**Kick-off: robotic lawn mower for a consumer garden brand**

The brand sells to owners of small and middling gardens who want the lawn kept short without doing it themselves. We develop the mower and build it under contract, 60,000 a year. It is a mid-priced product: cost matters, but returns and poor cutting would hurt more.

**What it must do**
- Keep 600 m² of lawn cut, inside the brand's buried boundary wire.
- Mow for 65 minutes on a charge from an 18 V pack, at an average draw of 33 W.
- Cut at least 200 mm wide, at heights from 25 to 45 mm, set by hand without tools.
- Climb 30 % slopes, and keep all its wheels down where the ground differs by 12 mm from side to side.
- Follow a guide wire through a passage 600 mm wide.

**Limits**
- At most 650 x 430 x 260 mm and 10 kg.
- One hand carries it, with the fingers at least 80 mm from the blades' circle.
- It lives outdoors all season, in sun, rain and fertiliser, and is cleaned with brush and hose: IP45.
- EN 50636-2-107 applies. The blades must be at rest within 2 s of a press on the stop control or a lift.

**What it must fit**
The brand's charging station stays as it is. Its tongue is 90 mm wide and carries two sprung strips on its underside, 46 mm apart between centres, which make contact 146 mm above the lawn. It supplies 28 V at 1.3 A.

**Who makes it**
We assemble garden and household appliances and have our own moulding hall and test bays. Our suppliers cover sheet metal, castings, machining, tube and wire, extrusions, rubber, springs, powder metal, blow moulding, painting, electronics assembly, motors and battery packs.

---

**What the lawn asks of the drives**

I plan for 8.3 kg, which is 81 N. On a 30 % slope gravity takes 0.29 of that, and I allow 0.10 for rolling in grass, so the push is 32 N. With wheels 210 mm over their lugs, each of two needs 32 x 0.105 / 2 = 1.7 N m. A 36 mm brushless planetary gearmotor gives 2.5 N m rated and 5 N m peak. At 34 rpm the mower runs at 0.37 m/s.

The pack holds 18 V x 2.0 Ah = 36 Wh, which at 33 W lasts 65 minutes. Travel and electronics take about 9 W of that. The other 24 W leave some 18 W at the blade shaft, or 0.07 N m at 2,400 rpm. The 57 mm blade motor is rated for 0.15 N m.

**Which end drives**

Driving at the rear, with casters in front, grips better uphill. I still put the drive wheels in front. The nose is then an arc of about 215 mm round the middle of the axle, so after a touch the mower can turn either way without pushing sideways against what it met. Turned end for end, the leading end would reach 360 mm in the middle and about 380 mm at its corners, and a post touched between them would block one of the two turns.

The price is grip. I put the battery and main board ahead of the axle and expect two thirds of the weight on the drive wheels. Uphill they keep about 44 N for a push of 32 N, so the 16 lugs on each wheel must find a friction of 0.7.

Smaller wheels would save torque, but the motors lie on the axle and the chassis floor 29 mm below it. With 150 mm wheels the floor would be at 46 mm. The blade guard stands 24 mm above the blades, so at a 45 mm cut it needs 69 mm. With 210 mm wheels the floor is at 76 mm.

**Four wheels on uneven ground**

Two 80 mm casters sit on a beam that rocks 5 degrees each way on a lengthwise pin. At 86 mm from the middle that is 7.5 mm up or down, a difference of 15 mm. A single caster in the middle would need no beam, but it sweeps 59 mm round its stem, straight through the space for the carrying handle.

The pin runs in a slot, so the beam drops 8 mm when the tail is lifted. Two Hall sensors inside the chassis read magnets on the beam through the wall. Their mean shows a lift, and their difference only rocking.

**Blades that give way**

A steel bar 200 x 40 x 2 mm would store 14 J at 2,400 rpm and bring all of it to a stone. I use three 2.5 g blades of hardened 420 stainless, each swinging on a shoulder screw. One carries 0.7 J and folds back. Their tips sweep 220 mm. The disc is PA6-GF30 on a turned aluminium hub.

The PP-GF30 guard comes down 6 mm past the blades at both sides. In front and behind it stays 4 mm above them, so that standing grass gets in. There the distance from the outer shell has to protect feet.

**Setting the height without tilting the disc**

A pivoting arm 100 mm long would be simple, but 30 mm of travel tilts the disc 8.6 degrees each way. Instead the whole blade motor rides in a sleeve, and a six-start acetal screw lifts it 30 mm in 270 degrees of the knob, from 20 to 50 mm. The guide drum is 49 mm long with 0.12 mm of play all round. That lets the disc lean 0.24 / 49, about 0.5 mm at the blade tips.

About 15 N has to be lifted, which takes 15 x 0.04 / (2π) = 0.1 N m, and friction in the thread takes about as much again. A sprung ball adds 0.1 N m and holds each of seven settings. An EPDM bellows closes the gap round the sleeve.

**One dry box**

Separate housings for motors, battery and boards would each need seals and sealed connectors. One chassis of two PP-GF30 halves holds the boards and both gearmotors. A 4 mm foam cord, pressed to 2.8 mm by 16 screws, seals it, and a membrane lets it breathe. The battery has its own bay below, behind a gasketed cover.

Each wheel shaft leaves through a die-cast aluminium flange with a lip seal and a 6800 bearing. The bearing is 23 mm from the wheel's middle, where the gearbox face is 40 mm away. Pilot and seats are milled in one set-up to keep them in line.

**Stopping**

The stop button carries two magnets beside a dry dome of the chassis. Two Hall switches must both see theirs for the motors to run, so a lost magnet or broken lead also stops them. The drivers then short the windings. I estimate 0.0006 kg m² for the disc and rotor; a steady 0.15 N m would stop that in 1.0 s. Shorted windings brake less as they slow, so this needs a test.

A lift by the nose leaves the casters loaded, so the beam's sensors miss it. An accelerometer on the main board therefore stops the blades too, as soon as the mower tilts further than a 30 % slope would tilt it.

**Docking and carrying**

The mower backs into the station, which keeps the contacts away from the end that bumps into things. The port's floor is at 141 mm, and two rigid nickel-plated brass contacts stand 5 mm above it, 46 mm apart. The station's strips are the sprung side.

The handle is moulded inside the tail, 102 mm behind the blades' circle. Fingers 20 mm thick that hook round its front stay 82 mm away; with the bar 11 mm further forward they would come within 71 mm, 9 mm too close. When the mower hangs from it, its weight, rounded up to 82 N, pulls 93 mm below the deck. Over the 162 mm between the front and rear skirt screws that is 47 N, or 24 N a screw. Two ribs, 2.1 mm thick and 20 mm deep at the top, hang the bar from the port's floor, 70 mm above its middle. Even without the skirt's wall between them, 82 x 70 = 5,740 N mm bends them with about 21 MPa, and PP yields at about 30.

**How the pieces are made**

At 60,000 a year moulds pay for nearly all of the shell and structure. Body, top cover and ring are ASA for the sun, the hatch is glossy PC, and skirt and front panel are PP, which takes knocks. Outer walls are mostly 2.5 to 3.5 mm, with draft. Steel goes where plastic would creep or wear: sintered wheel hubs, bent caster rods and a headed pivot pin. Bearings, lip seals, most screws, motors and pack are bought.

**Leads, assembly and service**

Each motor has a three-core phase lead and a five-core Hall lead to the main board. The blade motor's have slack for the 30 mm of travel. The charging lead enters by a sealed plug.

The lower chassis takes the guide, height screw, blade motor, gearmotors and three of the five boards. Then come the lid, knob, battery, caster beam and wheels, the body with skirt and front panel, the top cover, and last the disc. Blades change from below with a hex key, and the battery after its six-screw cover and strap. A drive wheel comes off only after top cover and body.

**Check against the brief**

- Lawn of 600 m²: to be tested. One charge sweeps 0.22 x 0.37 x 3,900 s, about 315 m², so four sweep it twice.
- 65 minutes at 33 W: not shown. A new pack lasts that long only if it gives its full rated charge, and there is no reserve for ageing. It needs cells of higher capacity.
- Cut: met, 220 mm wide and 20 to 50 mm high.
- Slope of 30 %: torque met, 2.5 against 1.7 N m. Grip on wet grass is to be tested: 0.7 is more than plain tyres find there, so if the lugs slip they must get deeper, or more weight must move forward.
- Uneven ground: met, 15 mm at the casters.
- Passage of 600 mm: the width leaves 105 mm a side. Guidance is to be tested. The rear corners reach about 380 mm from the middle of the axle, so the mower can't turn round on the spot in the middle of it.
- Size and mass: met, 580 x 390 x 230 mm and 8.3 kg.
- Carrying: 82 mm from the blades' circle is shown only for fingers 20 mm thick. Above 22 mm, or in gloves, they come closer than 80 mm, so the bar's front must move back to suit the thickest. The handle bears the mower's weight by calculation; jerks are to be tested.
- Station: contact height and spacing met, and the port, about 96 mm wide, leaves the tongue 3 mm a side; docking to be tested. The charger, planned for up to 21 V x 2 A = 42 W, could overload the station's 28 x 1.3 = 36 W, so its input must be limited to 1.2 A, which leaves 0.1 A for the logic that the station also feeds.
- Stop on a lift: missed at the nose. As the accelerometer must let a 30 % slope pass, the nose, 518 mm ahead of where the casters touch the ground, can still rise 518 x 0.29 = 150 mm unnoticed from level ground, and twice that when it faces downhill. So before release the front must also get a lift sensor of its own, and the body, now screwed fast, needs mounts that let its nose rise first. The mounts' travel and springs, the gaps round the body and the sensor's place have to be worked out; the model has neither sensor nor mounts yet.
- IP45, the rest of EN 50636-2-107, and the 2 s stop after a press on the button or a lift by the tail: to be tested.
- A season of sun, rain and fertiliser: open. PC and PP need UV-stabilised grades, and the zinc-plated rods, pivot pin and blade screws a corrosion test.
- Cost: not costed.

The hatch has no latch and lies shut by its weight.

design.py (build123d, millimetres) builds the pieces and their assembly, and ends with product, the parts list, where each made piece names the folder of its shop programs. Its other words: bodies: what moves as one, the first standing still; joins: how the copies of a body hold; joints: a tree, each at 0 in the pose drawn; holds_by: the pair that keeps a setting, or hand, or load; lifted: off the floor for this move; stops: copies that meet at the end of a range; couples: gears, screws, belts and cables; followers: pushed along until they touch; rolls: how it runs on the floor; springs: their two ends; cables: drawn only; order: each copy with the way it comes from, and how far; show: about six seconds of the product at work; along: threaded on before the wire is fixed; slings: cloth or cord fast to two bodies; yearly: how many are made in a year; spec: the ratings, loads, sizes and flows of such a product; turn: leaves its place by turning; drives: what moves each axis; tools: tool points with their payload. Part 1 of 3:

FILE: design.py
"""Robotic lawn mower: two drive wheels in front, two casters on a rocking beam, a three-blade disc between.

x runs rearward from the drive axle, the left side is -y, the lawn is z = 0.
"""

import functools
import math

from build123d import *


# ---- Moulding practice
WALL, THIN = 3.5, 2.5
DRAFT, STEEP, SHUT_OFF = 0.7, 1.5, 3.5  # ribs and bores; deep walls; openings where cavity and core shut on each other
CORNER, ROOT, SMALL_ROOT = 1.8, 0.9, 0.6  # inside radii: between walls; at the roots of ribs on thick and on thin walls
BOSS, PILOT, CLEAR = 7.5, 2.7, 4  # for 3.5 thread-forming screws
SMALL_BOSS, SMALL_PILOT, SMALL_CLEAR = 6, 2.2, 3.3  # for 2.9 screws
COVER_HOOK, CAP_HOOK, KNOB_HOOK, HOOK_RAMP = (12, 1.4, 0.8), (6, 1.4, 0.7), (4.2, 1.1, 0.6), 30  # width, neck and barb of the snap hooks

# ---- Skin. Tables run along x unless they say otherwise.
PLAN = [(-215, 0), (-205, 70), (-175, 126), (-134, 168), (-88, 187), (-13, 194), (77, 189), (167, 177), (257, 153), (319, 117), (351, 69), (360, 0)]
BELT_Z, BELT_RISE = 120, 0.1  # the crease round the body
BODY_WALL, FOOT_Z, DECK_Z = 3.2, 40, 164
DECK_UNDER = DECK_Z - BODY_WALL
SHOULDER_IN = [(-215, 4), (-143, 6), (-13, 15), (117, 10), (267, 8), (360, 4)]
SHOULDER_Z = [(-215, 150), (-143, 156), (117, 167), (267, 170), (360, 171)]
RIM_IN = [(-215, 25), (-143, 21), (-13, 28), (117, 24), (267, 26), (360, 24)]  # the top cover's rim
RIM_Z = [(-215, 169), (117, 174.5), (267, 176.5), (360, 181)]
HUMP_X, HUMP_Z, HUMP_R, HUMP_FALL, HUMP_BLEND = -7, 225, 101, 0.23, 12  # over each drive wheel
ARCH_Z, ARCH_R = 213, 89  # the shoulder under the hump
CROWN, COVER_EDGE = 4, 4
COVE = [(-215, 0.2), (-140, 0.2), (-70, -0.04), (80, -0.04), (150, 0.2), (360, 0.2)]  # how hollow the shoulder is, as a share of its rise
HEM = [(-260, 127.5), (-167, 121.5, 24), (-136, 53, 2), (-60, 50, 400), (71, 61, 8), (89, 85, 25), (190, 108, 500), (282, 137, 200), (400, 149)]  # x, z, radius
WINDOW_ARC = [(-101, 105), (-94, 147), (-64, 183), (-12, 203), (36, 195), (74, 167), (91, 132)]
WINDOW_KNEE, SILL = (12, 107), 3.8
PORT_NOTCH = [(84, 135), (60, 164, 6)]  # y, z, radius
CHIN = [(-260, 64), (-169, 65, 14), (-153, 52, 5), (-120, 53)]  # the front panel's lower edge
CHIN_IN = [(-215, 11), (-175, 6), (-134, 1)]  # at the foot
SEAM, LAP_HALF, LAP_Z = 0.7, 105, (118.5, 126)
DIMPLE_PITCH, DIMPLE_ROWS, DIMPLE_Z, DIMPLE_STEP, DIMPLE_COLUMNS = 10.8, 7, 71.5, 7, 15
SKIRT_Z, SKIRT_GAP, SKIRT_STEP, SKIRT_WALL = 59, 7, 1.6, 3
SKIRT_BEAD = [(0, 0.8), (0.06, 0.7), (0.1, 0)]  # along the rim: share of the way to the waist, and how far it stands out
SKIRT_FLARE = [(0, 1.8), (40, 2), (66, 8), (90, 28), (112, 45), (136, 44), (166, 33), (207, 21), (250, 15), (290, 13), (332, 13), (355, 7), (402, 3)]  # by distance from the tail
SKIRT_TUCK, TUCK_RISE = [(0, 5), (42, 8), (60, 5), (80, 0)], [(0, 1), (0.8, 0), (1, 0)]  # between the lobes the rim draws in
SKIRT_SWELL = [(0, 1), (0.12, 0.98), (0.25, 0.82), (0.38, 0.5), (0.5, 0.2), (0.66, 0.04), (1, 0)]  # share of the flare, from rim to waist
SKIRT_CREASES, CREASE_LEAN = (323, 264, 207), 0.45
SKIRT_NOSE = [(124, 58), (112, 61, 12), (98, 68, 14), (84, 70, 3), (83, 82), (125, 170)]
PORT_X, PORT_Z, PORT_HALF, PORT_FLARE, PORT_BLEND = 326, 141, 48, 15, 3  # the charging port
GRIP_X, GRIP_H, GRIP_RIBS, GRIP_PITCH, GRIP_RIB = 334, 16, 13, 5.75, 1.9  # the carrying handle under the tail

# ---- Ring, hatch and stop button. An oval is nose, tail, half width, and the length of its two ends.
RING_OVAL, HATCH_OVAL = (-130, 261, 73, 82, 90), (-99.5, 237, 50, 55, 67)
RING_Z = [(-130, 203), (40, 208), (160, 205.5), (215, 201), (261, 194)]
PLATFORM_Z = 191  # the top cover under the ring
HATCH_X, HATCH_Z, HATCH_SLOPE, HATCH_R, HATCH_CAMBER_R = 69, 218, 0.032, 2550, 500
HATCH_SEAM_X, HATCH_GAP, NOTCH_X, NOTCH_R, NOTCH_RIM = 180, 1.2, -95, 17, (1.8, 0.6)
RIPPLE_X, BADGE_R, RIPPLE_R, RIPPLE_PITCH, RIPPLE_H = 103, 14, 54, 10, 0.5
HINGE_X, HINGE_Z, HINGE_D, HATCH_OPEN = 163, 197, 6, 91
HATCH_REST, HATCH_STOP_X = (-30, 47.8, 210), 152
RING_SCREWS = [(-113, 0), (-20, 59), (-20, -59), (135, 59), (135, -59), (200, 54), (200, -54)]
PANEL_SCREWS = [(203, 20), (203, -20)]
RING_GATE_X, RING_GATE_SLOT = -127.8, (4, 10, 1.5)  # the top cover is open under the ring's gate, and drains there
STOP_HALF, STOP_FRONT, STOP_BACK = 43, (246, 262), (290, 297.5)  # each arc's x at the sides and in the middle
STOP_TOP_HALF, STOP_TOP_FRONT, STOP_TOP_BACK, STOP_TOP_Z, STOP_TILT, STOP_BLEND = 37, (257, 267), (281, 289), 198, 10, 1.5
STOP_X, STOP_POST_Y, STOP_STROKE, PEDESTAL_Z, STOP_SEAT_Z = 277, 30, 4, 176, 190
HOOKS = [(-138, 62), (150, 114), (283, 76)]  # the top cover's, each side
BODY_MOUNTS = [(-148, 35), (-148, -35), (60, 74), (60, -74), (232, 58), (232, -58)]
SKIRT_SCREWS = [(135, 137), (135, -137), (235, 113), (235, -113), (297, 78), (297, -78)]
PANEL_LUGS = [(-195, 50), (-195, -50), (-158, 122), (-158, -122)]  # x of the face that bears, y
PANEL_LUG_Z = 110

# ---- Drive wheels
AXLE_Z, WHEEL_Y, WHEEL_W, TYRE_R, LUGS, SPOKES = 105, 145, 24, 100, 16, 6
SPOKE_ANGLE, LUG_ANGLE = 96, 1.5
INLAY_R, INLAY_W, INLAY_T, INLAY_BLENDS, LOOP_R, LOOP_W, LOOP_IN_R = 88, 5, 1.6, (4, 1.5), 30, 24, 42
HUB_Z, DISH_RISE, POCKET_Z, CAP_R, CAP_HOOK_R = 11.5, 10.5, 8, 21, 15.1
INLAY_SCREW_R, INLAY_BOSS_Z = 35.5, 5
SHAFT_D, SHAFT_END_D, SHAFT_AF = 10, 8, 6
WHEEL_HUB_AF, WHEEL_HUB_END, WHEEL_HUB_PLAY, WHEEL_BOSS = 15, (13, 1.5), 0.05, 22  # the steel hub: hexagon, round ends, play on the shaft, and the boss round it
GEARMOTOR_D, GEARMOTOR_L, GEARMOTOR_PCD = 36, 95, 31  # 36 mm planetary gearmotor
SEAT_Y, SEAT_HALF, SEAT_SCREW, GASKET_T, GASKET_SET = 116, 24.5, 20.5, 1.5, 1.2
FLANGE_Y, FLANGE_L = SEAT_Y + GASKET_SET, 25
BEARING_D, BEARING_W, BEARING_AT = 19, 5, 14.5  # 6800
LIP_SEAL_D, LIP_SEAL_W, LIP_SEAL_AT, FLANGE_MOUTH, FUNNEL_R, SEAT_LEAD_IN = 16, 4, 20, 13, 9.8, 0.4
BEARING_SEAT, GEARMOTOR_PILOT, PILOT_L, GEARMOTOR_HOLE = BEARING_D - 0.01, 20, 2, 3.2  # the seat is M7

# ---- Chassis
CHASSIS = [(-176, 70, 22), (-146, 104, 25), (48, 104, 22), (88, 80, 22), (248, 80, 22), (276, 56, 18), (315, 56, 16)]
FLOOR_Z, SEAM_Z, LID_Z, STEP_X, STEP_Z = 76, 146, 157, 236, 132
RIM_W, GROOVE_W, CORD_D, CORD_SET = 6.5, 4.5, 4, 2.8
CHASSIS_SCREWS = [(x, side * y) for x, y in [(-186, 22), (-128, 114), (-42, 114), (41, 114), (120, 90), (195, 90), (256, 84), (302, 65.5)] for side in (1, -1)]
WALL_RIBS, LID_RIBS = (-105, -70, -30, 30, 205), (-120, -96, -20, 20, 90, 185, 214)
BAY_X, BAY_L, BAY_W, BAY_Z = -88, 96, 132, 107
PACK_X, PACK = -100, (70, 95, 21)  # five 18650 cells side by side
STRAP_Z, STRAP_T, STRAP_Y = 84, 1.5, 57
BAY_SCREWS = [(BAY_X + x, side * y) for x, y in ((-59, 40), (0, 77), (59, 40)) for side in (1, -1)]
FOAM_T, FOAM_SET = 2, 1.35
BOARD_T, BOARD_CORNER, BOARD_HOLE = 1.6, 3, 3.2
MAIN_X, MAIN_Z, MAIN_SIZE = -98, 119, (124, 150)
MAIN_SCREWS = [(x, y) for x in (-130, -46) for y in (-58, 0, 58)]
LOOP_X, LOOP_Z, LOOP_SIZE = -156, 93, (24, 116)
LOOP_SCREWS = [(LOOP_X, y) for y in (-22, 22)]
REAR_X, REAR_Z, REAR_SIZE = 284, 140, (48, 80)
REAR_SCREWS = [(REAR_X, y) for y in (-33, 33)]
DOME, DOME_Z = (30, 47, 4), 172  # the dry room between the stop button's magnets
STOP_BOARD_Z, STOP_BOARD_SIZE, STOP_SENSOR_Y, STOP_SENSOR_Z = 160, (22, 40), 18, 167
STOP_BOARD_SCREWS = [(STOP_X, y) for y in (-9, 9)]
VENT, SOCKET, SOCKET_D = (200, -22), (204, 22), 8
DRIVERS = {"right": (-76, 5), "left": (-76, -22), "blade": (-76, -49)}  # on the main board, each with its two plugs
PHASE_PLUG, HALL_PLUG = (19, 0), (-2, 12.5)
PLUGS = {"battery": (-52, 36), "charge": (-53, 68), "rear": (-103, -69), "stop": (-119, -69), "keypad": (-150, 22), "loop": (-153, 0)}
PLUG_HATCH = (20, 38, 3, -51.5, 33)  # in the bay's roof: the battery plug, with room for a thumb before its latch and a finger behind it
KEYPAD_PLUG, LOOP_PLUG, REAR_PLUG = (-62, 0), (-162, 0), (265, -18)
CONTACT_X, CONTACT_Y, CONTACT_L, CONTACT_T, CONTACT_H = 338, 23, 14, 0.8, 5
CONTACT_FACE, CONTACT_SPAN, CONTACT_SCREW_Y, CONTACT_BEND, CONTACT_R = 5.5, 16.5, 12.5, 60, 0.8  # half widths; the flanks' angle and inner radius

# ---- Keypad and dial
CONSOLE_X, CONSOLE_HALF, CONSOLE_Z, CONSOLE_STEP_X = -82, 45, 192, 70
MAT_T, MAT_SET, KEY_Z, SWITCH_H, WINDOW_T = 1, 1.5, 198.5, 2.5, 1
MAT_BEAD, MAT_BEAD_IN, MAT_BEAD_X = (1.1, 2), 3.5, 59  # width and height of the sealing beads, and where the outer one runs
KEYPAD_Z, KEY_BOARD_Z = CONSOLE_Z + MAT_SET, 181.4
KEY_BOARD_X, KEY_BOARD_SIZE, KEY_BOARD_NOSE = -3, (136, 76), 24
KEYPAD_SCREWS = [(-1, 0), (50, 0), *((x, side * y) for x, y in [(-63, 17), (-32.5, 33), (-1, 33), (50, 33)] for side in (1, -1))]
SCREEN_X, SCREEN, LCD = 22, (28, 78, 2), (26, 44)
PAD_X, PAD_R, OK_R = -33, 19, 7
POWER_KEY = (-19, 30)
SIDE_KEYS = [POWER_KEY, (-19, -30), (-46, 28), (-46, -28)]
SWITCHES = [(PAD_X, 0), (PAD_X - 13, 0), (PAD_X + 13, 0), (PAD_X, 13), (PAD_X, -13), *SIDE_KEYS]
LAMP, LIGHT_PIPE = (-7, 14), (3, 12)
DIAL_Z, DIAL_R, DIAL_RIM_Z, DIAL_LOBE, TICKS = 187, 41, 195.5, (14, 1.5), 7
KNOB_Z, KNOB_R, KNOB_H, KNOB_HUB_Z, KNOB_CAP_R, KNOB_HOOK_R = 188, 27, 20, 8, 14, 11.3
KNOB_TURN, KNOB_ANGLE = 270, 135
DETENT_R, BALL_D, DETENT_DEPTH, DETENT_FLANK, DIAL_STOP_R, DIAL_STOP_SPAN = 21.5, 4, 0.6, 30, (13.8, 16.8), 40
STEM_D, STEM_AF, STEM_KEY, O_RING_Z = 12, 8, 2.5, 191
KNOB_SEAT_D, KNOB_SEAT_Z = 13, KNOB_HUB_Z + THIN + 0.7  # the washer's seat stands above the stem's end and its gate

# ---- Cutter. Heights of what rises with the blades count from them, the others from the lawn.
CUT_X, CUT_Z, CUT_RANGE = 122, 35, 30
BLADES, BLADE_R, BLADE_L, BLADE_W, BLADE_T, BLADE_EYE, BLADE_BEVEL = 3, 82.5, 35, 18, 0.6, 8, 20  # the tips sweep 220
SHOULDER_D, SHOULDER_L = 5, 1.2
INSERT_D, INSERT_L, INSERT_LEAD = 5.6, 8.2, 1.6
DISC_R, DISC_Z, HUB_D, HUB_L, HUB_PCD, SPIGOT_D, SET_SCREW_Z = 93, 10, 29, 15, 21, 12, 6
CUTTER_HUB_Z = DISC_Z + THIN
GUARD_R, GUARD_Z, GUARD_RIM_Z, MOTOR_Z = 117, 19, 4, 33
FENCE_X, FENCE_Z, FENCE_RAMP = (-57, 86), -6, 14  # the guard comes down past the blades on both sides
MOTOR_D, MOTOR_L, MOTOR_PCD, MOTOR_PILOT, MOTOR_SHAFT, MOTOR_SHAFT_L = 57, 52, 44, 32, 8, 22
MOTOR_RING, MOTOR_RING_GROOVE = (52, 1.5), (2.1, 1.15)  # O-ring: bore and cord; its groove: width and depth
SLEEVE_R, SLEEVE_RUN_Z, SLEEVE_TOP, SLEEVE_FLANGE_R, SLEEVE_SCREW_R, LIP_SET = 34, 47, 129.5, 47, 39.5, 1
GUIDE_R, GUIDE_Z, GUIDE_PLAY, GUIDE_LAND, GUIDE_PAD_SPAN, GUIDE_KEY = 37, (98, 147), 0.12, 3, 24, 3
TOWER_R, TOWER_Z, TOWER_MOUTH_R = 65, 118, 57
GUIDE_SCREW_R, GUIDE_SCREWS, GUIDE_DOWELS, GUIDE_FLANGE_T = 63.5, 6, (0, 120), 3
GUIDE_CLEAR, GUIDE_SLOT = 4.5, 1.6  # the screws' holes; the second dowel's is this much longer, toward the first
BELLOWS_T, BELLOWS_R, BELLOWS_FOLDS = 1.2, (48, 55), 4
BELLOWS_BEAD_R, BELLOWS_BEAD_H, BELLOWS_SET = (57.5, 59.5), 2.4, 1.8
GUIDE_FLANGE_Z = TOWER_Z + WALL + BELLOWS_SET
THREAD_ROOT, THREAD_CREST, STARTS, THREAD_Z = 27.5, 30, 6, (138, 180)
NUT_LUGS, NUT_Z, NUT_SPAN = (0, 110, 240), 124, 40  # unevenly spaced, so that the screw goes in one way only
LEAD = CUT_RANGE * 360 / KNOB_TURN

# ---- Caster beam
BEAM_X, PIVOT_Z, PIVOT_D, BEAM_W, BEAM_Z, BEAM_ROCK, BEAM_DROP = 285, 111, 8, 18, (102, 126), 5, 8
CASTER_Y, CASTER_R, CASTER_W, TRAIL, ROD_D = 86, 40, 26, 18, 8
ROD_BEND, ROD_OFFSET, ROD_KNEE_Z, ROD_TOP_Z, ROD_TIP, ROD_CHAMFER = 12, 29, 87, 132, 21, 0.5
BUSH_D, BUSH_L, BUSH_FLANGE, BUSH_GRIP, CLIP_T = 11, 8, 1.5, 0.08, 1
CHEEK_X = BEAM_W / 2 + 0.5
ROCK_STOP_Y, BEAM_WEBS = 72, (10, 40, 60)
MAGNET, LIFT_MAGNET_Y, LIFT_MAGNET_Z = (10, 4, 3), 24, 122

BOTTOM = (Align.CENTER, Align.CENTER, Align.MIN)
FAR = 500


# ---- Curves and plain shapes


def through(table, x):
    """A smooth curve through the table's points that doesn't overshoot them."""
    rates = [(b[1] - a[1]) / (b[0] - a[0]) for a, b in zip(table, table[1:])]
    slopes = [rates[0], *(2 * p * q / (p + q) if p * q > 0 else 0 for p, q in zip(rates, rates[1:])), rates[-1]]
    x = min(max(x, table[0][0]), table[-1][0])
    k = max(i for i in range(len(rates)) if table[i][0] <= x)
    h = table[k + 1][0] - table[k][0]
    t = (x - table[k][0]) / h
    return (1 + 2 * t) * (1 - t) ** 2 * table[k][1] + t * (1 - t) ** 2 * h * slopes[k] + t * t * (3 - 2 * t) * table[k + 1][1] + t * t * (t - 1) * h * slopes[k + 1]


def higher(a, b):
    """The higher of two surfaces, blended where they cross."""
    return (a + b + math.hypot(a - b, HUMP_BLEND)) / 2


def tan(degrees):
    return math.tan(math.radians(degrees))


def polar(r, degrees):
    return r * math.cos(math.radians(degrees)), r * math.sin(math.radians(degrees))


def figure(corners):
    """A face from its corners (x, y) or (x, y, radius)."""
    points, edges, turns = [Vector(*c[:2]) for c in corners], [], []
    for k, (point, corner) in enumerate(zip(points, corners)):
        back, on = (points[k - 1] - point).normalized(), (points[(k + 1) % len(points)] - point).normalized()
        half, radius = math.radians(back.get_angle(on)) / 2, corner[2] if len(corner) > 2 else 0
        turns.append((point + back * (radius / math.tan(half)), point + on * (radius / math.tan(half))))
        if radius:
            edges.append(Edge.make_three_point_arc(turns[-1][0], point + (back + on).normalized() * (radius / math.sin(half) - radius), turns[-1][1]))
    edges += [Edge.make_line(a[1], b[0]) for a, b in zip(turns, turns[1:] + turns[:1])]
    return upward(Face(Wire(edges)))


def upward(face):
    return face if face.normal_at().Z > 0 else -face


def both_sides(half):
    return [*half, *((c[0], -c[1], *c[2:]) for c in reversed(half) if c[1])]


def pad(length, width, radius, x=0, y=0):
    return figure([(x + i * length / 2, y + j * width / 2, radius) for i, j in ((-1, -1), (1, -1), (1, 1), (-1, 1))])


def round_face(r, x=0, y=0):
    return Face(Wire.make_circle(r, Plane((x, y, 0))))


def arc_face(radii, span):
    """A piece of a ring that lies about +x."""
    inner, outer = (Edge.make_three_point_arc(*(polar(r, angle) for angle in (-span / 2, 0, span / 2))) for r in radii)
    return upward(Face(Wire([inner, outer, *(Edge.make_line(inner @ end, outer @ end) for end in (0, 1))])))


def grown(face, by):
    return upward(Face(face.outer_wire().offset_2d(by))) if by else face


def prism(face, z0, z1, draft=DRAFT):
    """The face drawn from z0 to z1; it narrows on the way by the draft."""
    solid = Solid.extrude(face, (0, 0, z1 - z0))
    if draft:
        solid = solid.draft([f for f in solid.faces() if abs(f.normal_at().Z) < 0.5], Plane((0, 0, 0), z_dir=(0, 0, z1 - z0)), draft)
    return Pos(0, 0, z0) * solid


def peg(d, z0, z1, draft=DRAFT):
    """A round boss or core pin, d across at z0, that narrows toward z1."""
    plane = Plane((0, 0, z0), x_dir=(1, 0, 0), z_dir=(0, 0, z1 - z0))
    height = abs(z1 - z0)
    return Solid.make_cone(d / 2, d / 2 - height * tan(draft), height, plane) if draft else Solid.make_cylinder(d / 2, height, plane)


def hoop(outer, inner, z0, z1, draft=DRAFT):
    """An upright wall between two outlines, which thins from z0 to z1."""
    past = math.copysign(0.5, z1 - z0)
    return prism(outer, z0, z1, draft).cut(prism(grown(inner, (abs(z1 - z0) + 0.5) * tan(draft)), z1 + past, z0 - past, draft))


def turned(corners):
    """A solid of revolution about z from its section (r, z) or (r, z, radius)."""
    return Solid.revolve(Plane.XZ * figure(corners), 360, Axis.Z)


def across(face):
    """A side view (x, z) drawn through the whole width."""
    return Solid.extrude(Plane.XZ.offset(-FAR) * face, (0, -2 * FAR, 0))


def sharp_edges(part, where=lambda point: True, outside=False):
    """The sharp inside corners of a part, or its outside ones, whose middles lie in the place given."""
    sides, found = {}, []
    for face in part.faces():
        for edge in face.edges():
            sides.setdefault(edge, []).append(face)
    for edge, faces in sides.items():
        if len(faces) == 2 and where(edge @ 0.5):
            a, b = (face.normal_at(edge @ 0.5) for face in faces)
            if a.cross(b).dot(edge % 0.5) * (1 if outside else -1) > 0.3:
                found.append(edge)
    return found


def hook(root, shoulder, catch, width, neck, barb):
    """A snap leg from z = root down. The back of its notch lies at x = 0, and its barb, below z = catch, points to +x; a ramp lets it go at a firm pull."""
    lean = (root - catch) * tan(DRAFT)
    levels = [(root, -neck - lean, barb + lean, width / 2 + lean), (catch - 0.9, -neck, barb, width / 2), (catch - 3.2, 0.1 - neck, -0.4, width / 2 - 0.1)]
    leg = Solid.make_loft([Wire.make_polygon([(a, -h, z), (b, -h, z), (b, h, z), (a, h, z)]) for z, a, b, h in levels], ruled=True)
    return leg.cut(across(figure([(0, catch), (3, catch - 3 * tan(HOOK_RAMP)), (3, shoulder), (0, shoulder)])))


# ---- Sculpted skins. A ring is a list of points from y = 0 round the right side to y = 0; bands are lofted through rings and mirrored.


def ring_wire(ring, breaks=()):
    edges = []
    for first, last in zip((0, *breaks), (*breaks, len(ring) - 1)):
        run = ring[first : last + 1]
        if len(run) == 2:
            edges.append(Edge.make_line(*run))
            continue
        start = Vector(0, run[1].Y, 0) if first == 0 else (run[1] * 4 - run[0] * 3 - run[2]) / 2
        end = Vector(0, -run[-2].Y, 0) if last == len(ring) - 1 else (run[-1] * 3 - run[-2] * 4 + run[-3]) / 2
        edges.append(Edge.make_spline(run, [start, end], parameters=list(range(len(run))), scale=False))
    return Wire(edges)


def band(*rings, breaks=()):
    faces = Shell.make_loft([ring_wire(r, breaks) for r in rings], ruled=len(rings) == 2).faces()
    return [*faces, *(f.mirror(Plane.XZ) for f in faces)]


def cap(ring, breaks=()):
    half = ring_wire(ring, breaks)
    return Face(Wire([*half.edges(), *half.mirror(Plane.XZ).edges()]))


def closed(*faces):
    return Solid(Shell(faces))


def level(ring, z):
    return [Vector(p.X, p.Y, z) for p in ring]


def sunk(rings, depth):
    """The rings moved into the material by depth, mitred at the creases. They run from the foot up and inward."""

    def normal(j, k, i):
        ring, last = rings[j], len(rings[j]) - 1
        along = Vector(0, 1 if i == 0 else -1, 0) if i in (0, last) else ring[i + 1] - ring[i - 1]
        return (rings[k + 1][i] - rings[k][i]).cross(along).normalized()

    moved = []
    for j, ring in enumerate(rings):
        pairs = [(normal(j, max(j - 1, 0), i), normal(j, min(j, len(rings) - 2), i)) for i in range(len(ring))]
        moved.append([p - (a + b) * (depth / (1 + a.dot(b))) for p, (a, b) in zip(ring, pairs)])
    return moved


def eased(before, corner, after, reach):
    """Three rings that round a crease, from reach before it to reach after it."""
    start, end = ([c + (p - c).normalized() * reach for c, p in zip(corner, side)] for side in (before, after))
    return start, [(a + c * 2 + b) / 4 for a, c, b in zip(start, corner, end)], end


@functools.cache
def plan_edge():
    """The right half of the plan."""
    return Edge.make_spline([Vector(*p) for p in both_sides(PLAN)], periodic=True).trim(0, 0.5)


@functools.cache
def station(share):
    """The point of the plan at this share of the way from nose to tail, and the way inward."""
    point, way = plan_edge().position_at(share), plan_edge().tangent_at(share)
    return (Vector(point.X, 0, 0), Vector(1 - 2 * share, 0, 0)) if share in (0, 1) else (point, Vector(way.Y, -way.X, 0))


STATIONS = 44
SHARES = [k / STATIONS for k in range(STATIONS + 1)]


def plan_ring(inset, z):
    """A ring that lies inset(x) inside the plan at the height z(x)."""
    return [p + n * inset(p.X) + Vector(0, 0, z(p.X)) for p, n in map(station, SHARES)]


@functools.cache
def oval_wire(oval):
    nose, tail, half, front, back = oval
    arcs = [Pos(x, 0) * Edge.make_ellipse(a, half, start_angle=start, end_angle=start + 90) for x, a, start in ((nose + front, front, 90), (tail - back, back, 0))]
    return Wire([*arcs, Edge.make_line((nose + front, half), (tail - back, half))])


def oval_ring(oval, out, z):
    """A ring that lies out beyond the oval at the height z(x, y)."""
    wire, ring = oval_wire(oval), []
    forward = wire.position_at(0).X < wire.position_at(1).X
    for share in SHARES:
        point, way = wire.position_at(share if forward else 1 - share), wire.tangent_at(share if forward else 1 - share)
        spot = point + Vector(-way.Y, way.X, 0) * (out if forward else -out)
        ring.append(Vector(spot.X, spot.Y if 0 < share < 1 else 0, z(spot.X, spot.Y)))
    return ring


def belt_z(x):
    return BELT_Z + BELT_RISE * x


def shoulder_z(x):
    return higher(through(SHOULDER_Z, x), ARCH_Z - (x - HUMP_X) ** 2 / (2 * ARCH_R))


def side_in(x, z):
    """How far the body's side lies inside the plan."""
    rise = z - belt_z(x)
    return rise * tan(1.1) if rise < 0 else through(SHOULDER_IN, x) * rise / (shoulder_z(x) - belt_z(x))


def hump_z(x):
    return HUMP_Z - (x - HUMP_X) ** 2 / (2 * HUMP_R)


def rim_ring(further, lift):
    """A ring that runs with the top cover's rim."""
    spots = [(p + n * (through(RIM_IN, p.X) + further), through(RIM_Z, p.X)) for p, n in map(station, SHARES)]
    return [spot + Vector(0, 0, higher(z, hump_z(spot.X)) + lift) for spot, z in spots]


def hatch_z(x, y):
    return HATCH_Z - HATCH_SLOPE * (x - HATCH_X) - (x - HATCH_X) ** 2 / (2 * HATCH_R) - y * y / (2 * HATCH_CAMBER_R)


@functools.cache
def body_form(depth):
    """The body as one solid, depth under its skin."""
    foot = plan_ring(lambda x: side_in(x, FOOT_Z), lambda x: FOOT_Z)
    belt = plan_ring(lambda x: 0, belt_z)
    shoulder = plan_ring(lambda x: through(SHOULDER_IN, x), shoulder_z)
    shelf = rim_ring(3, -1.3)
    cove = [(a + b) / 2 - Vector(0, 0, (b.Z - a.Z) * through(COVE, a.X)) for a, b in zip(shoulder, shelf)]
    rings = [foot, belt, shoulder, cove, shelf, rim_ring(9, -2.3), level(rim_ring(12, 0), DECK_Z), level(rim_ring(20, 0), DECK_Z)]
    foot, belt, shoulder, cove, shelf, ledge, deck, inward = sunk(rings, depth)
    foot, deck, edge = level(foot, FOOT_Z - depth), level(deck, DECK_Z - depth), eased(belt, shoulder, cove, max(4 - depth, 1.2))
    # the well under the top cover has its inside corner rounded on each face of the wall
    if depth:
        bend = eased(shelf, ledge, deck, CORNER)
        well = [*band(shelf, bend[0]), *band(*bend), *band(bend[2], deck), cap(deck)]
    else:
        bend = eased(ledge, deck, inward, CORNER)
        well = [*band(shelf, ledge), *band(ledge, bend[0]), *band(*bend), cap(bend[2])]
    return closed(cap(foot), *band(foot, belt), *band(belt, edge[0]), *band(*edge), *band(edge[2], cove, shelf), *well)


def below_hem(drop=0):
    return across(Pos(0, -drop) * figure([*HEM, (HEM[-1][0], 0), (HEM[0][0], 0)]))


@functools.cache
def window_face():
    front, back = WINDOW_ARC[0], WINDOW_ARC[-1]
    face = Face(Wire([Edge.make_spline([Vector(*p) for p in WINDOW_ARC]), Edge.make_line(back, WINDOW_KNEE), Edge.make_line(WINDOW_KNEE, front)]))
    for corner, radius in ((WINDOW_KNEE, 90), (front, 6), (back, 7)):
        face = face.fillet_2d(radius, [face.vertices().sort_by_distance(corner)[0]])
    return face


def window_core(drop=0):
    """The right wheel window as its slide forms it: it opens outward, and its sill sheds water."""
    centre = window_face().center()
    ends = [(170, 0.965, 0.92), (205, 1.012, 1.035)]
    wires = [window_face().outer_wire().transform_geometry(Matrix([[sx, 0, 0, centre.X * (1 - sx)], [0, sz, 0, (centre.Y + 20) * (1 - sz) - drop], [0, 0, 1, 0], [0, 0, 0, 1]])) for _, sx, sz in ends]
    return Solid.make_loft([Plane.XZ.offset(-y) * wire for (y, _, _), wire in zip(ends, wires)], ruled=True)


def console_face(out):
    """The console's outline: an oval nose, and the dial's circle at the back."""
    return grown(figure(both_sides([(CONSOLE_X, 22, 28), (CONSOLE_X + 26, CONSOLE_HALF, 40), (CUT_X + CONSOLE_HALF + 1, CONSOLE_HALF, CONSOLE_HALF - 1)])), out)


def side_hooks():
    """Where the top cover's hooks stand; each barb points outward."""
    return [Pos(x, side * y) * Rot(0, 0, 90 * side) for x, y in HOOKS for side in (1, -1)]


def wheel_bays():
    """The openings in the deck that the drive wheels stand in."""
    wires = []
    for z, out in ((DECK_Z - 10, 0), (HUMP_Z + 10, 1.2)):
        arc = [Vector(p.X * (1 + out / 100), p.Y + out, z) for p in rim_ring(5.8, 0) if abs(p.X) < 112]
        wires.append(Wire([Edge.make_spline(arc), *Wire.make_polygon([arc[-1], (arc[-1].X, 132 - out, z), (arc[0].X, 132 - out, z), arc[0]], close=False).edges()]))
    bay = Solid.make_loft(wires, ruled=True)
    return [bay, bay.mirror(Plane.XZ)]


def port_notch():
    return Plane.YZ.offset(PLAN[-1][0] - 30) * Solid.extrude(figure([*PORT_NOTCH, *((-y, *rest) for y, *rest in reversed(PORT_NOTCH))]), (0, 0, 100))


def make_body():
    sill = (body_form(1) - body_form(BODY_WALL + SILL)) & (window_core(3.5) & Solid.make_box(176, 60, 60, Plane((-94, 160, 78))))
    with BuildPart() as body:
        add(body_form(0))
        add(body_form(BODY_WALL), mode=Mode.SUBTRACT)
        add([sill, sill.mirror(Plane.XZ)])
        add([window_core(), window_core().mirror(Plane.XZ)], mode=Mode.SUBTRACT)
        add(below_hem(), mode=Mode.SUBTRACT)
        add(port_notch(), mode=Mode.SUBTRACT)
        # the deck, with its openings, pedestal and lugs
        add(wheel_bays(), mode=Mode.SUBTRACT)
        add(prism(pad(54, 98, 10, STOP_X - 3), DECK_Z - 1, PEDESTAL_Z, 3))
        add(prism(pad(54 - 2 * BODY_WALL, 98 - 2 * BODY_WALL, 7, STOP_X - 3), DECK_UNDER - 1, PEDESTAL_Z - BODY_WALL, 3), mode=Mode.SUBTRACT)
        fillet(sharp_edges(body.part, lambda p: abs(p.X - STOP_X) < 35 and abs(p.Y) < 55), CORNER)
        with Locations((STOP_X, STOP_POST_Y), (STOP_X, -STOP_POST_Y)):
            add(peg(11, PEDESTAL_Z - 1, PEDESTAL_Z + 6))
            add(peg(BOSS + 0.2, PEDESTAL_Z + 7, PEDESTAL_Z - 4), mode=Mode.SUBTRACT)
        with BuildSketch(Plane.XY.offset(DECK_Z + 0.5)):
            add(console_face(5))
            add(pad(40, 108, 6, HINGE_X + 5))
            with Locations(*BODY_MOUNTS, *SKIRT_SCREWS):
                Circle(CLEAR / 2)
            with Locations(*side_hooks()):
                add(pad(3.2, COVER_HOOK[0] + 1, 0.5, -1.5))
            add(pad(18, 10, 4, PORT_X - 13))  # the charging lead comes up here
            with Locations(SOCKET):
                Circle(SOCKET_D + 1)
        extrude(amount=-WALL - 1, mode=Mode.SUBTRACT)
        channel = figure(both_sides([(-0.6, 7.5), (10, 7.5), (10, 4.7), (3, 4.7)]))
        add([(Pos(x, y) * prism(channel, DECK_Z + 3, PANEL_LUG_Z - 6, 0.6)) & body_form(1.6) for x, y in PANEL_LUGS])
        add([prism(pad(36, 2.4, 0, x - 17, y), DECK_Z + 3, PANEL_LUG_Z + 20, 0.6) & body_form(1) for x, y in PANEL_LUGS])
        add([Plane.YZ.offset(x - 2) * Solid.extrude(figure([(y - 2.6, PANEL_LUG_Z - 8), (y + 2.6, PANEL_LUG_Z - 8), (y + 2, PANEL_LUG_Z + 2.2, 1.9), (y - 2, PANEL_LUG_Z + 2.2, 1.9)]), (0, 0, 6)) for x, y in PANEL_LUGS], mode=Mode.SUBTRACT)
    return body.part


def cover_rings(seat):
    """The top cover's crown, from inside its rim to seat outside the ring."""
    outer, inner = rim_ring(COVER_EDGE, 0), oval_ring(RING_OVAL, seat, lambda x, y: through(RING_Z, x))
    widest, rings = max(p.Y for p in outer), []
    for t in (k / 8 for k in range(9)):
        rings.append([])
        for a, b, (plan, _) in zip(outer, inner, map(station, SHARES)):
            spot, base = a + (b - a) * t, through(RIM_Z, plan.X) + 3
            crown = base + (b.Z - base) * t + 4 * CROWN * t * (1 - t)
            hump = hump_z(spot.X) + 3 - HUMP_FALL * (widest - spot.Y) * (1 + t**3)
            rings[-1].append(Vector(spot.X, spot.Y, higher(crown, hump) - t**3 * (higher(b.Z, hump_z(b.X) + 3 - 2 * HUMP_FALL * (widest - b.Y)) - b.Z)))
    return rings


@functools.cache
def cover_skins():
    """The top cover's upper and lower faces, and the ring where they meet."""
    top = cover_rings(0.5)
    under = [sunk(cover_rings(0.5 + THIN), wall)[k] for k, wall in enumerate([THIN, THIN + 0.4, *[BODY_WALL] * (len(top) - 2)])]  # it thins toward its rim
    outward = [n * -1 for _, n in map(station, SHARES)]
    edge = [p + n * COVER_EDGE - Vector(0, 0, 0.5) for p, n in zip(under[0], outward)]
    lip = [p + Vector(0, 0, 1.6) - n * 0.04 for p, n in zip(edge, outward)]
    seat, seat_under = oval_ring(RING_OVAL, -1.6, lambda x, y: PLATFORM_Z), oval_ring(RING_OVAL, 0.2 + THIN - 0.5, lambda x, y: PLATFORM_Z - THIN)
    # both corners of the ring's seat are rounded; the lower one is sunk, to clear the ring's foot
    gutter = eased(top[-1], oval_ring(RING_OVAL, 0.2, lambda x, y: PLATFORM_Z - 0.4), seat, ROOT)
    cove = eased(under[-2], under[-1], seat_under, ROOT)
    upper = [*band(edge, lip), *band(lip, top[0]), *band(*top), *band(top[-1], gutter[0]), *band(*gutter), *band(gutter[2], seat), cap(seat)]
    return upper, [*band(edge, under[0]), *band(*under[:-1], cove[0]), *band(*cove), *band(cove[2], seat_under), cap(seat_under)], edge


@functools.cache
def under_cover(depth):
    """All that lies under the top cover's crown, to depth under its skin."""
    rings = sunk(cover_rings(0.5), depth)
    outer, inner = level(rings[0], DECK_Z - 20), level(rings[-1], DECK_Z - 20)
    return closed(*band(outer, rings[0]), *band(*rings), *band(rings[-1], inner), Face(cap(outer).outer_wire(), [cap(inner).outer_wire()]))


def stop_face(half, front, back, out=0):
    """The stop button's outline: two arcs between straight sides."""
    arcs = []
    for (side, middle), way in ((front, -1), (back, 1)):
        radius = (half**2 + (middle - side) ** 2) / (2 * (middle - side))
        centre, radius = middle - radius, radius + way * out
        end = centre + math.sqrt(radius**2 - (half + out) ** 2)
        arcs.append(Edge.make_three_point_arc((end, -half - out), (centre + radius, 0), (end, half + out)))
    face = Face(Wire([*arcs, *(Edge.make_line(arcs[0] @ end, arcs[1] @ end) for end in (0, 1))]))
    return upward(face.fillet_2d(max(2 + out, 0.6), face.vertices()))


def stop_opening():
    return prism(stop_face(STOP_HALF, STOP_FRONT, STOP_BACK, 2.1), PLATFORM_Z - 12, PLATFORM_Z + 12, SHUT_OFF)


def make_top_cover():
    upper, lower, _ = cover_skins()
    with BuildPart() as cover:
        add(closed(*upper, *lower))
        add(stop_opening(), mode=Mode.SUBTRACT)
        add(prism(pad(24, 2 * STOP_HALF - 3.4, 0, STOP_FRONT[0] + 6), PLATFORM_Z + 10, PLATFORM_Z, SHUT_OFF), mode=Mode.SUBTRACT)  # no feather edge between ring and button
        # platform, rests and hooks
        with BuildSketch(Plane.XY.offset(PLATFORM_Z + 1)):
            add(console_face(1.2))
            add(pad(80, 2 * CONSOLE_HALF + 2.4, 3, HINGE_X - 16))
            add(pad(38, 101, 2, HINGE_X + 5))
            with Locations(*RING_SCREWS, *PANEL_SCREWS):
                Circle(SMALL_CLEAR / 2)
        extrude(amount=-WALL - 1, mode=Mode.SUBTRACT)
        add(prism(pad(*RING_GATE_SLOT, RING_GATE_X), PLATFORM_Z + 0.1, PLATFORM_Z - WALL), mode=Mode.SUBTRACT)
        for side in (1, -1):
            add(prism(pad(10, 2.2, 0.5, HATCH_REST[0], side * HATCH_REST[1]), PLATFORM_Z - 1, HATCH_REST[2]))
            add(prism(pad(3.2, 3.2, 0, HINGE_X, side * 52.5), PLATFORM_Z - 1, HINGE_Z - HINGE_D / 2 - 0.05))
        add([(place * hook(HATCH_Z, DECK_Z, DECK_UNDER - 0.1, *COVER_HOOK)) & under_cover(1.2) for place in side_hooks()])
    return cover.part


@functools.cache
def ring_form(depth):
    """The oval ring as one solid, depth under its skin."""
    floor = PLATFORM_Z - depth
    flat = lambda x, y: floor
    outer, inner = oval_ring(RING_OVAL, -0.1 - depth * 0.8, flat), oval_ring(HATCH_OVAL, 0.3 + depth * 0.9, flat)
    eave = oval_ring(RING_OVAL, -0.5 - depth * 0.8, lambda x, y: through(RING_Z, x) + 0.3 - depth * 0.7)
    shoulder = oval_ring(HATCH_OVAL, 8, lambda x, y: hatch_z(x, y) - 0.3 - depth)
    slope = [(a + b) / 2 + Vector(0, 0, 0.6) for a, b in zip(eave, shoulder)]
    brim = oval_ring(HATCH_OVAL, 0.9 + depth * 0.9, lambda x, y: hatch_z(x, y) - depth)
    foot = Face(cap(outer).outer_wire(), [cap(inner).outer_wire()])
    if depth:  # the inside is rounded
        low, high = eased(outer, eave, slope, 1), eased(shoulder, brim, inner, 1.5)
        return closed(*band(outer, low[0]), *band(*low), *band(low[2], slope, shoulder), *band(shoulder, high[0]), *band(*high), *band(high[2], inner), foot)
    return closed(*band(outer, eave), *band(eave, slope, shoulder), *band(shoulder, brim), *band(brim, inner), foot)


def pin_slot():
    """The slot across the ring that takes the hatch's pins."""
    half = HINGE_D / 2 + 0.15
    foot, top = (half + (HINGE_Z - z) * tan(SHUT_OFF) for z in (PLATFORM_Z - 1, HINGE_Z + half))
    section = figure([(-foot, PLATFORM_Z - 1), (foot, PLATFORM_Z - 1), (top, HINGE_Z + half, half - 0.2), (-top, HINGE_Z + half, half - 0.2)])
    return Pos(HINGE_X, 56) * Solid.extrude(Plane.XZ * section, (0, -112, 0))


def make_ring():
    with BuildPart() as ring:
        add(ring_form(0))
        add(ring_form(THIN), mode=Mode.SUBTRACT)
        # bosses and the slots for the hatch's pins
        add([(Pos(x, y) * peg(SMALL_BOSS + 0.6, HATCH_Z, PLATFORM_Z)) & ring_form(1) for x, y in RING_SCREWS])
        add([(Pos(x, y) * peg(SMALL_PILOT + 0.2, PLATFORM_Z - 0.1, HATCH_Z)) & ring_form(THIN + 0.3) for x, y in RING_SCREWS], mode=Mode.SUBTRACT)
        add(pin_slot(), mode=Mode.SUBTRACT)
    return ring.part


@functools.cache
def under_hatch(depth, rippled=False):
    """All that lies under the hatch's vault, to depth under its skin."""

    def circle(r, lift=0, flat=False):
        spots = [polar(r, 180 - 15 * k) for k in range(13)]
        return [Vector(RIPPLE_X + x, y if 0 < k < 12 else 0, (hatch_z(RIPPLE_X + x, y) if not flat else badge(x)) - depth + lift) for k, (x, y) in enumerate(spots)]

    badge = lambda x: hatch_z(RIPPLE_X, 0) + x * (hatch_z(RIPPLE_X + 1, 0) - hatch_z(RIPPLE_X - 1, 0)) / 2
    wave = lambda r: RIPPLE_H * (math.cos(2 * math.pi * (r - BADGE_R) / RIPPLE_PITCH) - 1) * (1 - (r - BADGE_R) / (RIPPLE_R - BADGE_R)) ** 0.7 * rippled
    radii = [BADGE_R + RIPPLE_PITCH * k / 4 for k in range(round(4 * (RIPPLE_R - BADGE_R) / RIPPLE_PITCH) + 1)] if rippled else [BADGE_R, (BADGE_R + RIPPLE_R) / 2, RIPPLE_R]
    middle = [circle(r, wave(r), r == BADGE_R) for r in radii]
    outer = [circle(RIPPLE_R + 40 * k) for k in range(5)]
    foot = level(outer[-1], 140)
    return closed(cap(middle[0]), *band(*middle), *band(*outer), *band(outer[-1], foot), cap(foot))


@functools.cache
def hatch_plate(rippled):
    foot, top = (oval_ring(HATCH_OVAL, out, lambda x, y, z=z: z) for out, z in ((0.2, PLATFORM_Z), (-0.3, HATCH_Z + 5)))
    return (closed(cap(foot), *band(foot, top), cap(top)) & under_hatch(0, rippled)) - under_hatch(THIN + 0.3 * rippled)


def make_hatch():
    with BuildPart() as hatch:
        add(hatch_plate(True))
        add(Solid.make_box(100, 200, 100, Plane((HATCH_SEAM_X - HATCH_GAP / 2, -100, 150))), mode=Mode.SUBTRACT)
        wide, high = NOTCH_RIM
        add((Pos(NOTCH_X, 0) * prism(arc_face((NOTCH_R - 1, NOTCH_R + wide + 0.3), 174), HATCH_Z - 3, HATCH_Z + 4, 5)) & (under_hatch(-high) - under_hatch(1)))
        with Locations((NOTCH_X, 0)):
            add(peg(2 * NOTCH_R, HATCH_Z - 8, HATCH_Z + 4), mode=Mode.SUBTRACT)
        # ribs, lugs and pins
        x, y, z = HATCH_REST
        add([prism(pad(2.5, 2 * y, 0, rib_x), HATCH_Z, HINGE_Z + 1) & under_hatch(1.2) for rib_x in (HINGE_X, HATCH_STOP_X)])
        for side in (1, -1):
            rib = prism(pad(HINGE_X - x + 8, 2.4, 0, (HINGE_X + x - 8) / 2, side * y), HATCH_Z, HINGE_Z - 2) & under_hatch(1.2)
            add(rib & across(figure([(x - 10, 230), (x - 10, z), (x + 30, z), (HATCH_STOP_X - 4, HINGE_Z - 1), (HINGE_X + 1, HINGE_Z - 1), (HINGE_X + 1, 230)])))
        fillet(sharp_edges(hatch.part, lambda p: p.X > NOTCH_X + 2 * NOTCH_R), SMALL_ROOT)
        for side in (1, -1):
            add(prism(pad(11, 3, 0.5, HINGE_X, side * 48), HATCH_Z, HINGE_Z - HINGE_D / 2 - 1.5) & under_hatch(1.2))
            add(Plane((HINGE_X, 0, HINGE_Z), z_dir=(0, side, 0)) * peg(HINGE_D, 48.2, 54, 0))
    return hatch.part


def make_rear_panel():
    front = HATCH_SEAM_X + HATCH_GAP / 2
    swing = [(y, math.hypot(front - HATCH_GAP - HINGE_X, hatch_z(front - HATCH_GAP, y) - HINGE_Z) + 0.3) for y in (-55, 0, 55)]
    sweep_room = Face(Wire([Edge.make_three_point_arc(*swing), *Wire.make_polygon([swing[2], (55, 0), (-55, 0), swing[0]], close=False).edges()]))
    with BuildPart() as panel:
        add(hatch_plate(False))
        add(across(figure([(-FAR, 150), (front, 150), (front, 250), (-FAR, 250)])), mode=Mode.SUBTRACT)
        # room for the hatch's tail, and bosses with ribs that take the open hatch's push
        add(Pos(HINGE_X, 0, HINGE_Z) * Rot(0, 0, 90) * Solid.revolve(sweep_room, 360, Axis.X), mode=Mode.SUBTRACT)
        add([(Pos(x, y) * peg(SMALL_BOSS + 0.4, HATCH_Z, PLATFORM_Z)) & under_hatch(1.2) for x, y in PANEL_SCREWS])
        add([prism(pad(37, 2.2, 0, x + 4, y), HATCH_Z, PLATFORM_Z) & under_hatch(1.2) for x, y in PANEL_SCREWS])
        with Locations(*PANEL_SCREWS):
            add(peg(SMALL_PILOT + 0.1, PLATFORM_Z - 0.1, PLATFORM_Z + 16), mode=Mode.SUBTRACT)
    return panel.part


@functools.cache
def stop_form(depth):
    foot, waist = (Pos(0, 0, z) * stop_face(STOP_HALF, STOP_FRONT, STOP_BACK, out - depth) for z, out in ((PEDESTAL_Z + STOP_STROKE - depth, 0.3), (PLATFORM_Z + 1 - depth * 1.1, -0.1)))
    top = Pos(STOP_X, 0, STOP_TOP_Z - depth) * Rot(0, STOP_TILT, 0) * Pos(-STOP_X, 0) * stop_face(STOP_TOP_HALF, STOP_TOP_FRONT, STOP_TOP_BACK, -depth * 0.35)
    return Solid.make_loft([f.outer_wire() for f in (foot, waist, top)], ruled=True)


def make_stop_button():
    with BuildPart() as button:
        add(stop_form(0))
        fillet(button.faces().sort_by(Axis.Z)[-1].edges(), STOP_BLEND)
        add(stop_form(2.2), mode=Mode.SUBTRACT)
        fillet(sharp_edges(button.part, lambda p: p.Z > PLATFORM_Z), ROOT)
        fillet(sharp_edges(button.part), 0.5)
        # guide posts and spring seats
        for y in (STOP_POST_Y, -STOP_POST_Y):
            add([prism(pad(*size, 0, STOP_X, y), STOP_TOP_Z, STOP_SEAT_Z) & stop_form(1) for size in ((15, 1.6), (1.6, 15))])
        with Locations((STOP_X, STOP_POST_Y), (STOP_X, -STOP_POST_Y)):
            add(peg(BOSS + 0.3, STOP_TOP_Z - 1.3, PEDESTAL_Z - BODY_WALL, 1.1))
        fillet(sharp_edges(button.part), SMALL_ROOT)
        with Locations((STOP_X, STOP_POST_Y), (STOP_X, -STOP_POST_Y)):
            add(peg(PILOT + 0.1, PEDESTAL_Z - BODY_WALL - 0.1, STOP_TOP_Z - 3, 0.55), mode=Mode.SUBTRACT)
    return button.part


def nose_in(x, z):
    """How far the front panel lies inside the plan."""
    top = HEM[0][1]
    return 0.6 + max(side_in(x, top), 0) + through(CHIN_IN, x) * ((top - z) / (top - FOOT_Z)) ** 1.2

def nose_rings(depth):
    return [plan_ring(lambda x: nose_in(x, z) + depth, lambda x: z + depth / 10 * way) for z, way in ((FOOT_Z, -1), ((FOOT_Z + HEM[0][1]) / 2, 0), (HEM[0][1], 1))]


@functools.cache
def nose_form(depth):
    rings = nose_rings(depth)
    return closed(cap(rings[0]), *band(*rings), cap(rings[2]))


def dimples():
    """Staggered rows of shallow dimples that fade toward the sides."""
    balls = []
    for column in range(DIMPLE_COLUMNS + 1):
        point, inward = station(column * DIMPLE_PITCH / plan_edge().length)
        for row in range((column + 1) % 2, DIMPLE_ROWS, 2):
            z = DIMPLE_Z + row * DIMPLE_STEP
            mouth = 2.3 - 1.4 * column / DIMPLE_COLUMNS - 0.05 * abs(row - 3)
            if column * DIMPLE_PITCH + 2 * row < 167:
                centre = point + inward * (nose_in(point.X, z) - 1.15 * mouth) + Vector(0, 0, z)
                balls += [Pos(centre.X, side * centre.Y, z) * Solid.make_sphere(1.52 * mouth) for side in ((1, -1) if column else (1,))]
    return balls


def lap_span():
    """The stretch of the front panel's top edge that carries the lap; its ends lean."""
    return Plane.YZ * prism(pad(2 * LAP_HALF + 7, 100, 0, 0, LAP_Z[0] + 35), PLAN[0][0] - 5, PLAN[0][0] + 55, SHUT_OFF)


def seam_draft():
    """What the draft takes off the front panel's top edge, before its lap."""
    top = lambda x: HEM[0][1] + (x - HEM[0][0]) * (HEM[1][1] - HEM[0][1]) / (HEM[1][0] - HEM[0][0]) - SEAM
    rings = [plan_ring(lambda x: nose_in(x, HEM[0][1]) + depth, lambda x: top(x) + rise) for depth, rise in ((-1, -0.8), (5, -0.35), (5, 3), (-1, 3))]
    wedge = closed(*(face for k in range(4) for face in band(rings[k - 1], rings[k])))
    return wedge & lap_span()


def make_front_panel():
    above_chin = across(figure([*CHIN, (CHIN[-1][0], 200), (CHIN[0][0], 200)]))
    lap = (nose_form(BODY_WALL - 0.25) - nose_form(BODY_WALL + 1.4)) & Solid.make_box(100, 2 * LAP_HALF, LAP_Z[1] - LAP_Z[0], Plane((PLAN[0][0], -LAP_HALF, LAP_Z[0])))
    with BuildPart() as panel:
        add(nose_form(0) & (Pos(-0.1, 0) * below_hem(SEAM)) & above_chin)
        add([nose_form(WALL), seam_draft()], mode=Mode.SUBTRACT)
        add(lap)  # behind the body's edge
        add(dimples(), mode=Mode.SUBTRACT)
        # bosses
        for x, y in PANEL_LUGS:
            plane = Plane((x, y, PANEL_LUG_Z), z_dir=(1, 0, 0))
            add((plane * peg(BOSS + 0.5, -25, 0)) & nose_form(1.5))
            add(plane * peg(PILOT + 0.1, 0.1, -7.8), mode=Mode.SUBTRACT)
    return panel.part


def skirt_point(far, t, out):
    """A point of the skirt, far from the tail along the plan; t runs from 0 at the rim to 1 at the waist, and to 2 at the deck."""
    point, inward = station(1 - far / plan_edge().length)
    waist = min(max(through([c[:2] for c in HEM[4:]], point.X) + 3, 90), PORT_Z)
    if t > 1:
        return point + inward * (side_in(point.X, DECK_UNDER) + SKIRT_GAP + 0.6 - out) + Vector(0, 0, DECK_UNDER)
    flare = 1.2 * (1 - t) + (through(SKIRT_FLARE, far) - 1.2) * through(SKIRT_SWELL, t) - through(SKIRT_TUCK, far) * through(TUCK_RISE, t)
    return point + inward * (SKIRT_GAP - flare - out) + Vector(0, 0, SKIRT_Z + (waist - SKIRT_Z) * t)


@functools.cache
def skirt_form(depth):
    """The skirt as one solid, depth under its skin; the skin has three stepped creases a side, and a bead along its rim."""
    front, rings, rim = SKIRT_FLARE[-1][0], [], [(0, 0)] if depth else SKIRT_BEAD
    for t, out in (*rim, (0.1 if depth else 0.15, 0), *((k / 10, 0) for k in range(2, 11)), (2, 0)):
        if depth:
            ring = [skirt_point(front * (1 - k / 36), t, 0) for k in range(37)]
        else:
            ends = [front, *(far - CREASE_LEAN * (skirt_point(far, t, 0).Z - SKIRT_Z) for far in SKIRT_CREASES), 0]
            ring, step = [], SKIRT_STEP * (1 - 0.2 * t * t)
            for k, (a, b, count) in enumerate(zip(ends, ends[1:], (6, 5, 5, 20))):
                spots = [a + (b + 1.5 * bool(b) - a) * i / count for i in range(count + 1)]
                ring += [skirt_point(max(far, 0), t, out + step * max(1 - (a - far) / 55, 0) ** 1.5 * bool(k)) for far in spots]
        rings.append(ring)
    if depth:
        rings = sunk([[Vector(ring[0].X - 10, ring[0].Y, ring[0].Z), *ring] for ring in rings], depth)
        rings = [ring[1:] for ring in rings]
        rings[0], rings[-1] = level(rings[0], SKIRT_Z - 0.5), level(rings[-1], DECK_UNDER - depth)
    breaks = (1,) if depth else (1, 7, 8, 13, 14, 19, 20)
    x = 55 - depth
    rings = [[Vector(x, 0, ring[0].Z), Vector(x, ring[0].Y, ring[0].Z), *ring[1:]] for ring in rings]
    runs = [*(rings[k : k + 2] for k in range(len(rim) - 1)), rings[len(rim) - 1 : -1], rings[-2:]]
    return closed(cap(rings[0], breaks), *(face for run in runs for face in band(*run, breaks=breaks)), cap(rings[-1], breaks))


def port_room(out):
    """The scoop for the charging station's tongue."""
    half, back, mouth = PORT_HALF + out, PORT_X - out, PLAN[-1][0] + 20
    top = figure(both_sides([(back - 1, half + 2, 7 + out), (mouth, half + 2 + PORT_FLARE)]))
    room = prism(top, DECK_Z + 2, PORT_Z - out, 5)
    return room.fillet(PORT_BLEND + out, [e for e in room.faces().sort_by(Axis.Z)[0].edges() if e.center().X < mouth - 5])


def wire_slot():
    return prism(pad(10, 6, 0, PORT_X - 2), DECK_Z, PORT_Z + 10, 3)


def grip():
    """The carrying handle: a rounded bar of ribs inside the rim, hung from the port's floor by two long ones."""
    low, high, tail = SKIRT_Z + 1, SKIRT_Z + 1 + GRIP_H, PLAN[-1][0]
    along = lambda face: Plane.YZ * prism(face, tail, PORT_X, 0.55)
    thick = GRIP_RIB + (tail - PORT_X - 7) * tan(0.55) * 2
    ribs = [along(pad(thick, GRIP_H + 4, 0, GRIP_PITCH * (k - (GRIP_RIBS - 1) / 2), (low + high) / 2)) for k in range(GRIP_RIBS)]
    web = along(pad(GRIP_PITCH * (GRIP_RIBS - 1), thick, 0, 0, (low + high) / 2))
    bar = web.fuse(*ribs) & across(figure([(tail, low - 0.6), (GRIP_X, low, GRIP_H / 2 - 1), (GRIP_X, high, GRIP_H / 2 - 1), (tail, high + 0.6)]))
    hanger = across(figure([(tail, high - 3), (GRIP_X + 5, high - 3), (PORT_X + 6, PORT_Z - 1), (tail, PORT_Z - 1)]))
    return bar.fuse(*(along(pad(thick, 2 * PORT_Z, 0, side * CONTACT_Y, PORT_Z)) & hanger for side in (1, -1))) & skirt_form(SKIRT_WALL / 2)


CONTACTS = [(CONTACT_X, side * CONTACT_Y) for side in (-1, 1)]
CONTACT_SCREWS = [(x, y + side * CONTACT_SCREW_Y) for x, y in CONTACTS for side in (-1, 1)]


def make_skirt():
    opening = figure(both_sides([(40, 172), (118, 172, 5), (118, 126, 8), (232, 102, 30), (290, 84, 20), (303, 50, 6), (PORT_X - 3, 50, 2)]))
    with BuildPart() as skirt:
        add(skirt_form(0))
        add(skirt_form(SKIRT_WALL), mode=Mode.SUBTRACT)
        add(across(figure([*SKIRT_NOSE, (0, SKIRT_NOSE[-1][1]), (0, 30), (SKIRT_NOSE[0][0], 30)])), mode=Mode.SUBTRACT)
        add(port_room(SKIRT_WALL) & skirt_form(1))
        add(port_room(0), mode=Mode.SUBTRACT)
        # top flange and bosses
        add(prism(opening, DECK_UNDER - SKIRT_WALL - 0.5, DECK_UNDER + 1, 0), mode=Mode.SUBTRACT)
        with Locations(*SKIRT_SCREWS):
            add(peg(BOSS, DECK_UNDER - 1, DECK_UNDER - 10))
            add(peg(PILOT + 0.1, DECK_UNDER + 0.1, DECK_UNDER - 10.1), mode=Mode.SUBTRACT)
        add(grip())
        # in the port: holes for the contacts, ramps that lead the station's strips onto them, and a drain between the poles
        with Locations(*CONTACT_SCREWS):
            add(peg(SMALL_CLEAR, PORT_Z + 0.1, PORT_Z - SKIRT_WALL - 0.1, 0), mode=Mode.SUBTRACT)
        start = CONTACT_X + CONTACT_L / 2 + 0.3
        ramp = across(figure([(start - 1, PORT_Z - 1), (start + 7.3, PORT_Z - 1), (start + 1, PORT_Z + CONTACT_H), (start - 1, PORT_Z + CONTACT_H)]))
        add([prism(pad(6.4, 2, 0, start + 3.2, y + side * 3), PORT_Z - 0.5, PORT_Z + CONTACT_H + 1, 2) & ramp for _, y in CONTACTS for side in (1, -1)])
        add(prism(pad(CONTACT_L, 4, 1.5, CONTACT_X), PORT_Z + 0.1, PORT_Z - SKIRT_WALL - 0.1, 3), mode=Mode.SUBTRACT)
        add(wire_slot(), mode=Mode.SUBTRACT)
    return skirt.part


# ---- Drive wheel, with z along the axle and outward


def dish_z(r):
    return HUB_Z + DISH_RISE * (r - LOOP_R) / (INLAY_R - LOOP_R)


def between_spokes(half, rim, r_tip, r_rim):
    """The sector between two spokes of this half width, out to the radius rim; it lies about +x."""
    slant = 180 / SPOKES
    apex = Vector(half / math.sin(math.radians(slant)), 0)
    ends = [Vector(math.sqrt(rim**2 - half**2), half).rotate(Axis.Z, -slant), Vector(math.sqrt(rim**2 - half**2), -half).rotate(Axis.Z, slant)]
    face = Face(Wire([Edge.make_line(apex, ends[0]), Edge.make_three_point_arc(ends[0], (rim, 0), ends[1]), Edge.make_line(ends[1], apex)]))
    face = face.fillet_2d(r_rim, face.vertices().sort_by(Axis.X)[1:])
    return upward(face.fillet_2d(r_tip, face.vertices().sort_by(Axis.X)[:1]))


def wheel_pockets(out):
    face = between_spokes(LOOP_W / 2 + 2.5 - out, INLAY_R - INLAY_W - 1 + out, 4 + out, 3 + out)
    pocket = prism(face, WHEEL_W + 1, POCKET_Z - out, 4)
    pocket = pocket.fillet(ROOT + out / 4, pocket.faces().sort_by(Axis.Z)[0].edges())
    return [Rot(0, 0, 360 * (k + 0.5) / SPOKES) * pocket for k in range(SPOKES)]


def shaft_section(play):
    return (round_face(SHAFT_END_D / 2 + play) & pad(SHAFT_D, SHAFT_AF + 2 * play, 0)).face()


def wheel_hub_outline():
    return figure([(*polar(WHEEL_HUB_AF / math.sqrt(3), 60 * k), 0.5) for k in range(6)])


def wheel_hub_form():
    """The steel hub without its bore: a hexagon between two round ends, which lock it in the wheel."""
    end, step = WHEEL_HUB_END
    return prism(wheel_hub_outline(), step, HUB_Z - step, 0).fuse(peg(end, step, 0, 10), peg(end, HUB_Z - step, HUB_Z, 10))


def make_wheel_hub():
    """It carries the drive's torque and the nut's clamp."""
    with BuildPart() as hub:
        add(wheel_hub_form())
        extrude(shaft_section(WHEEL_HUB_PLAY), amount=HUB_Z, dir=(0, 0, 1), mode=Mode.SUBTRACT)
    return hub.part
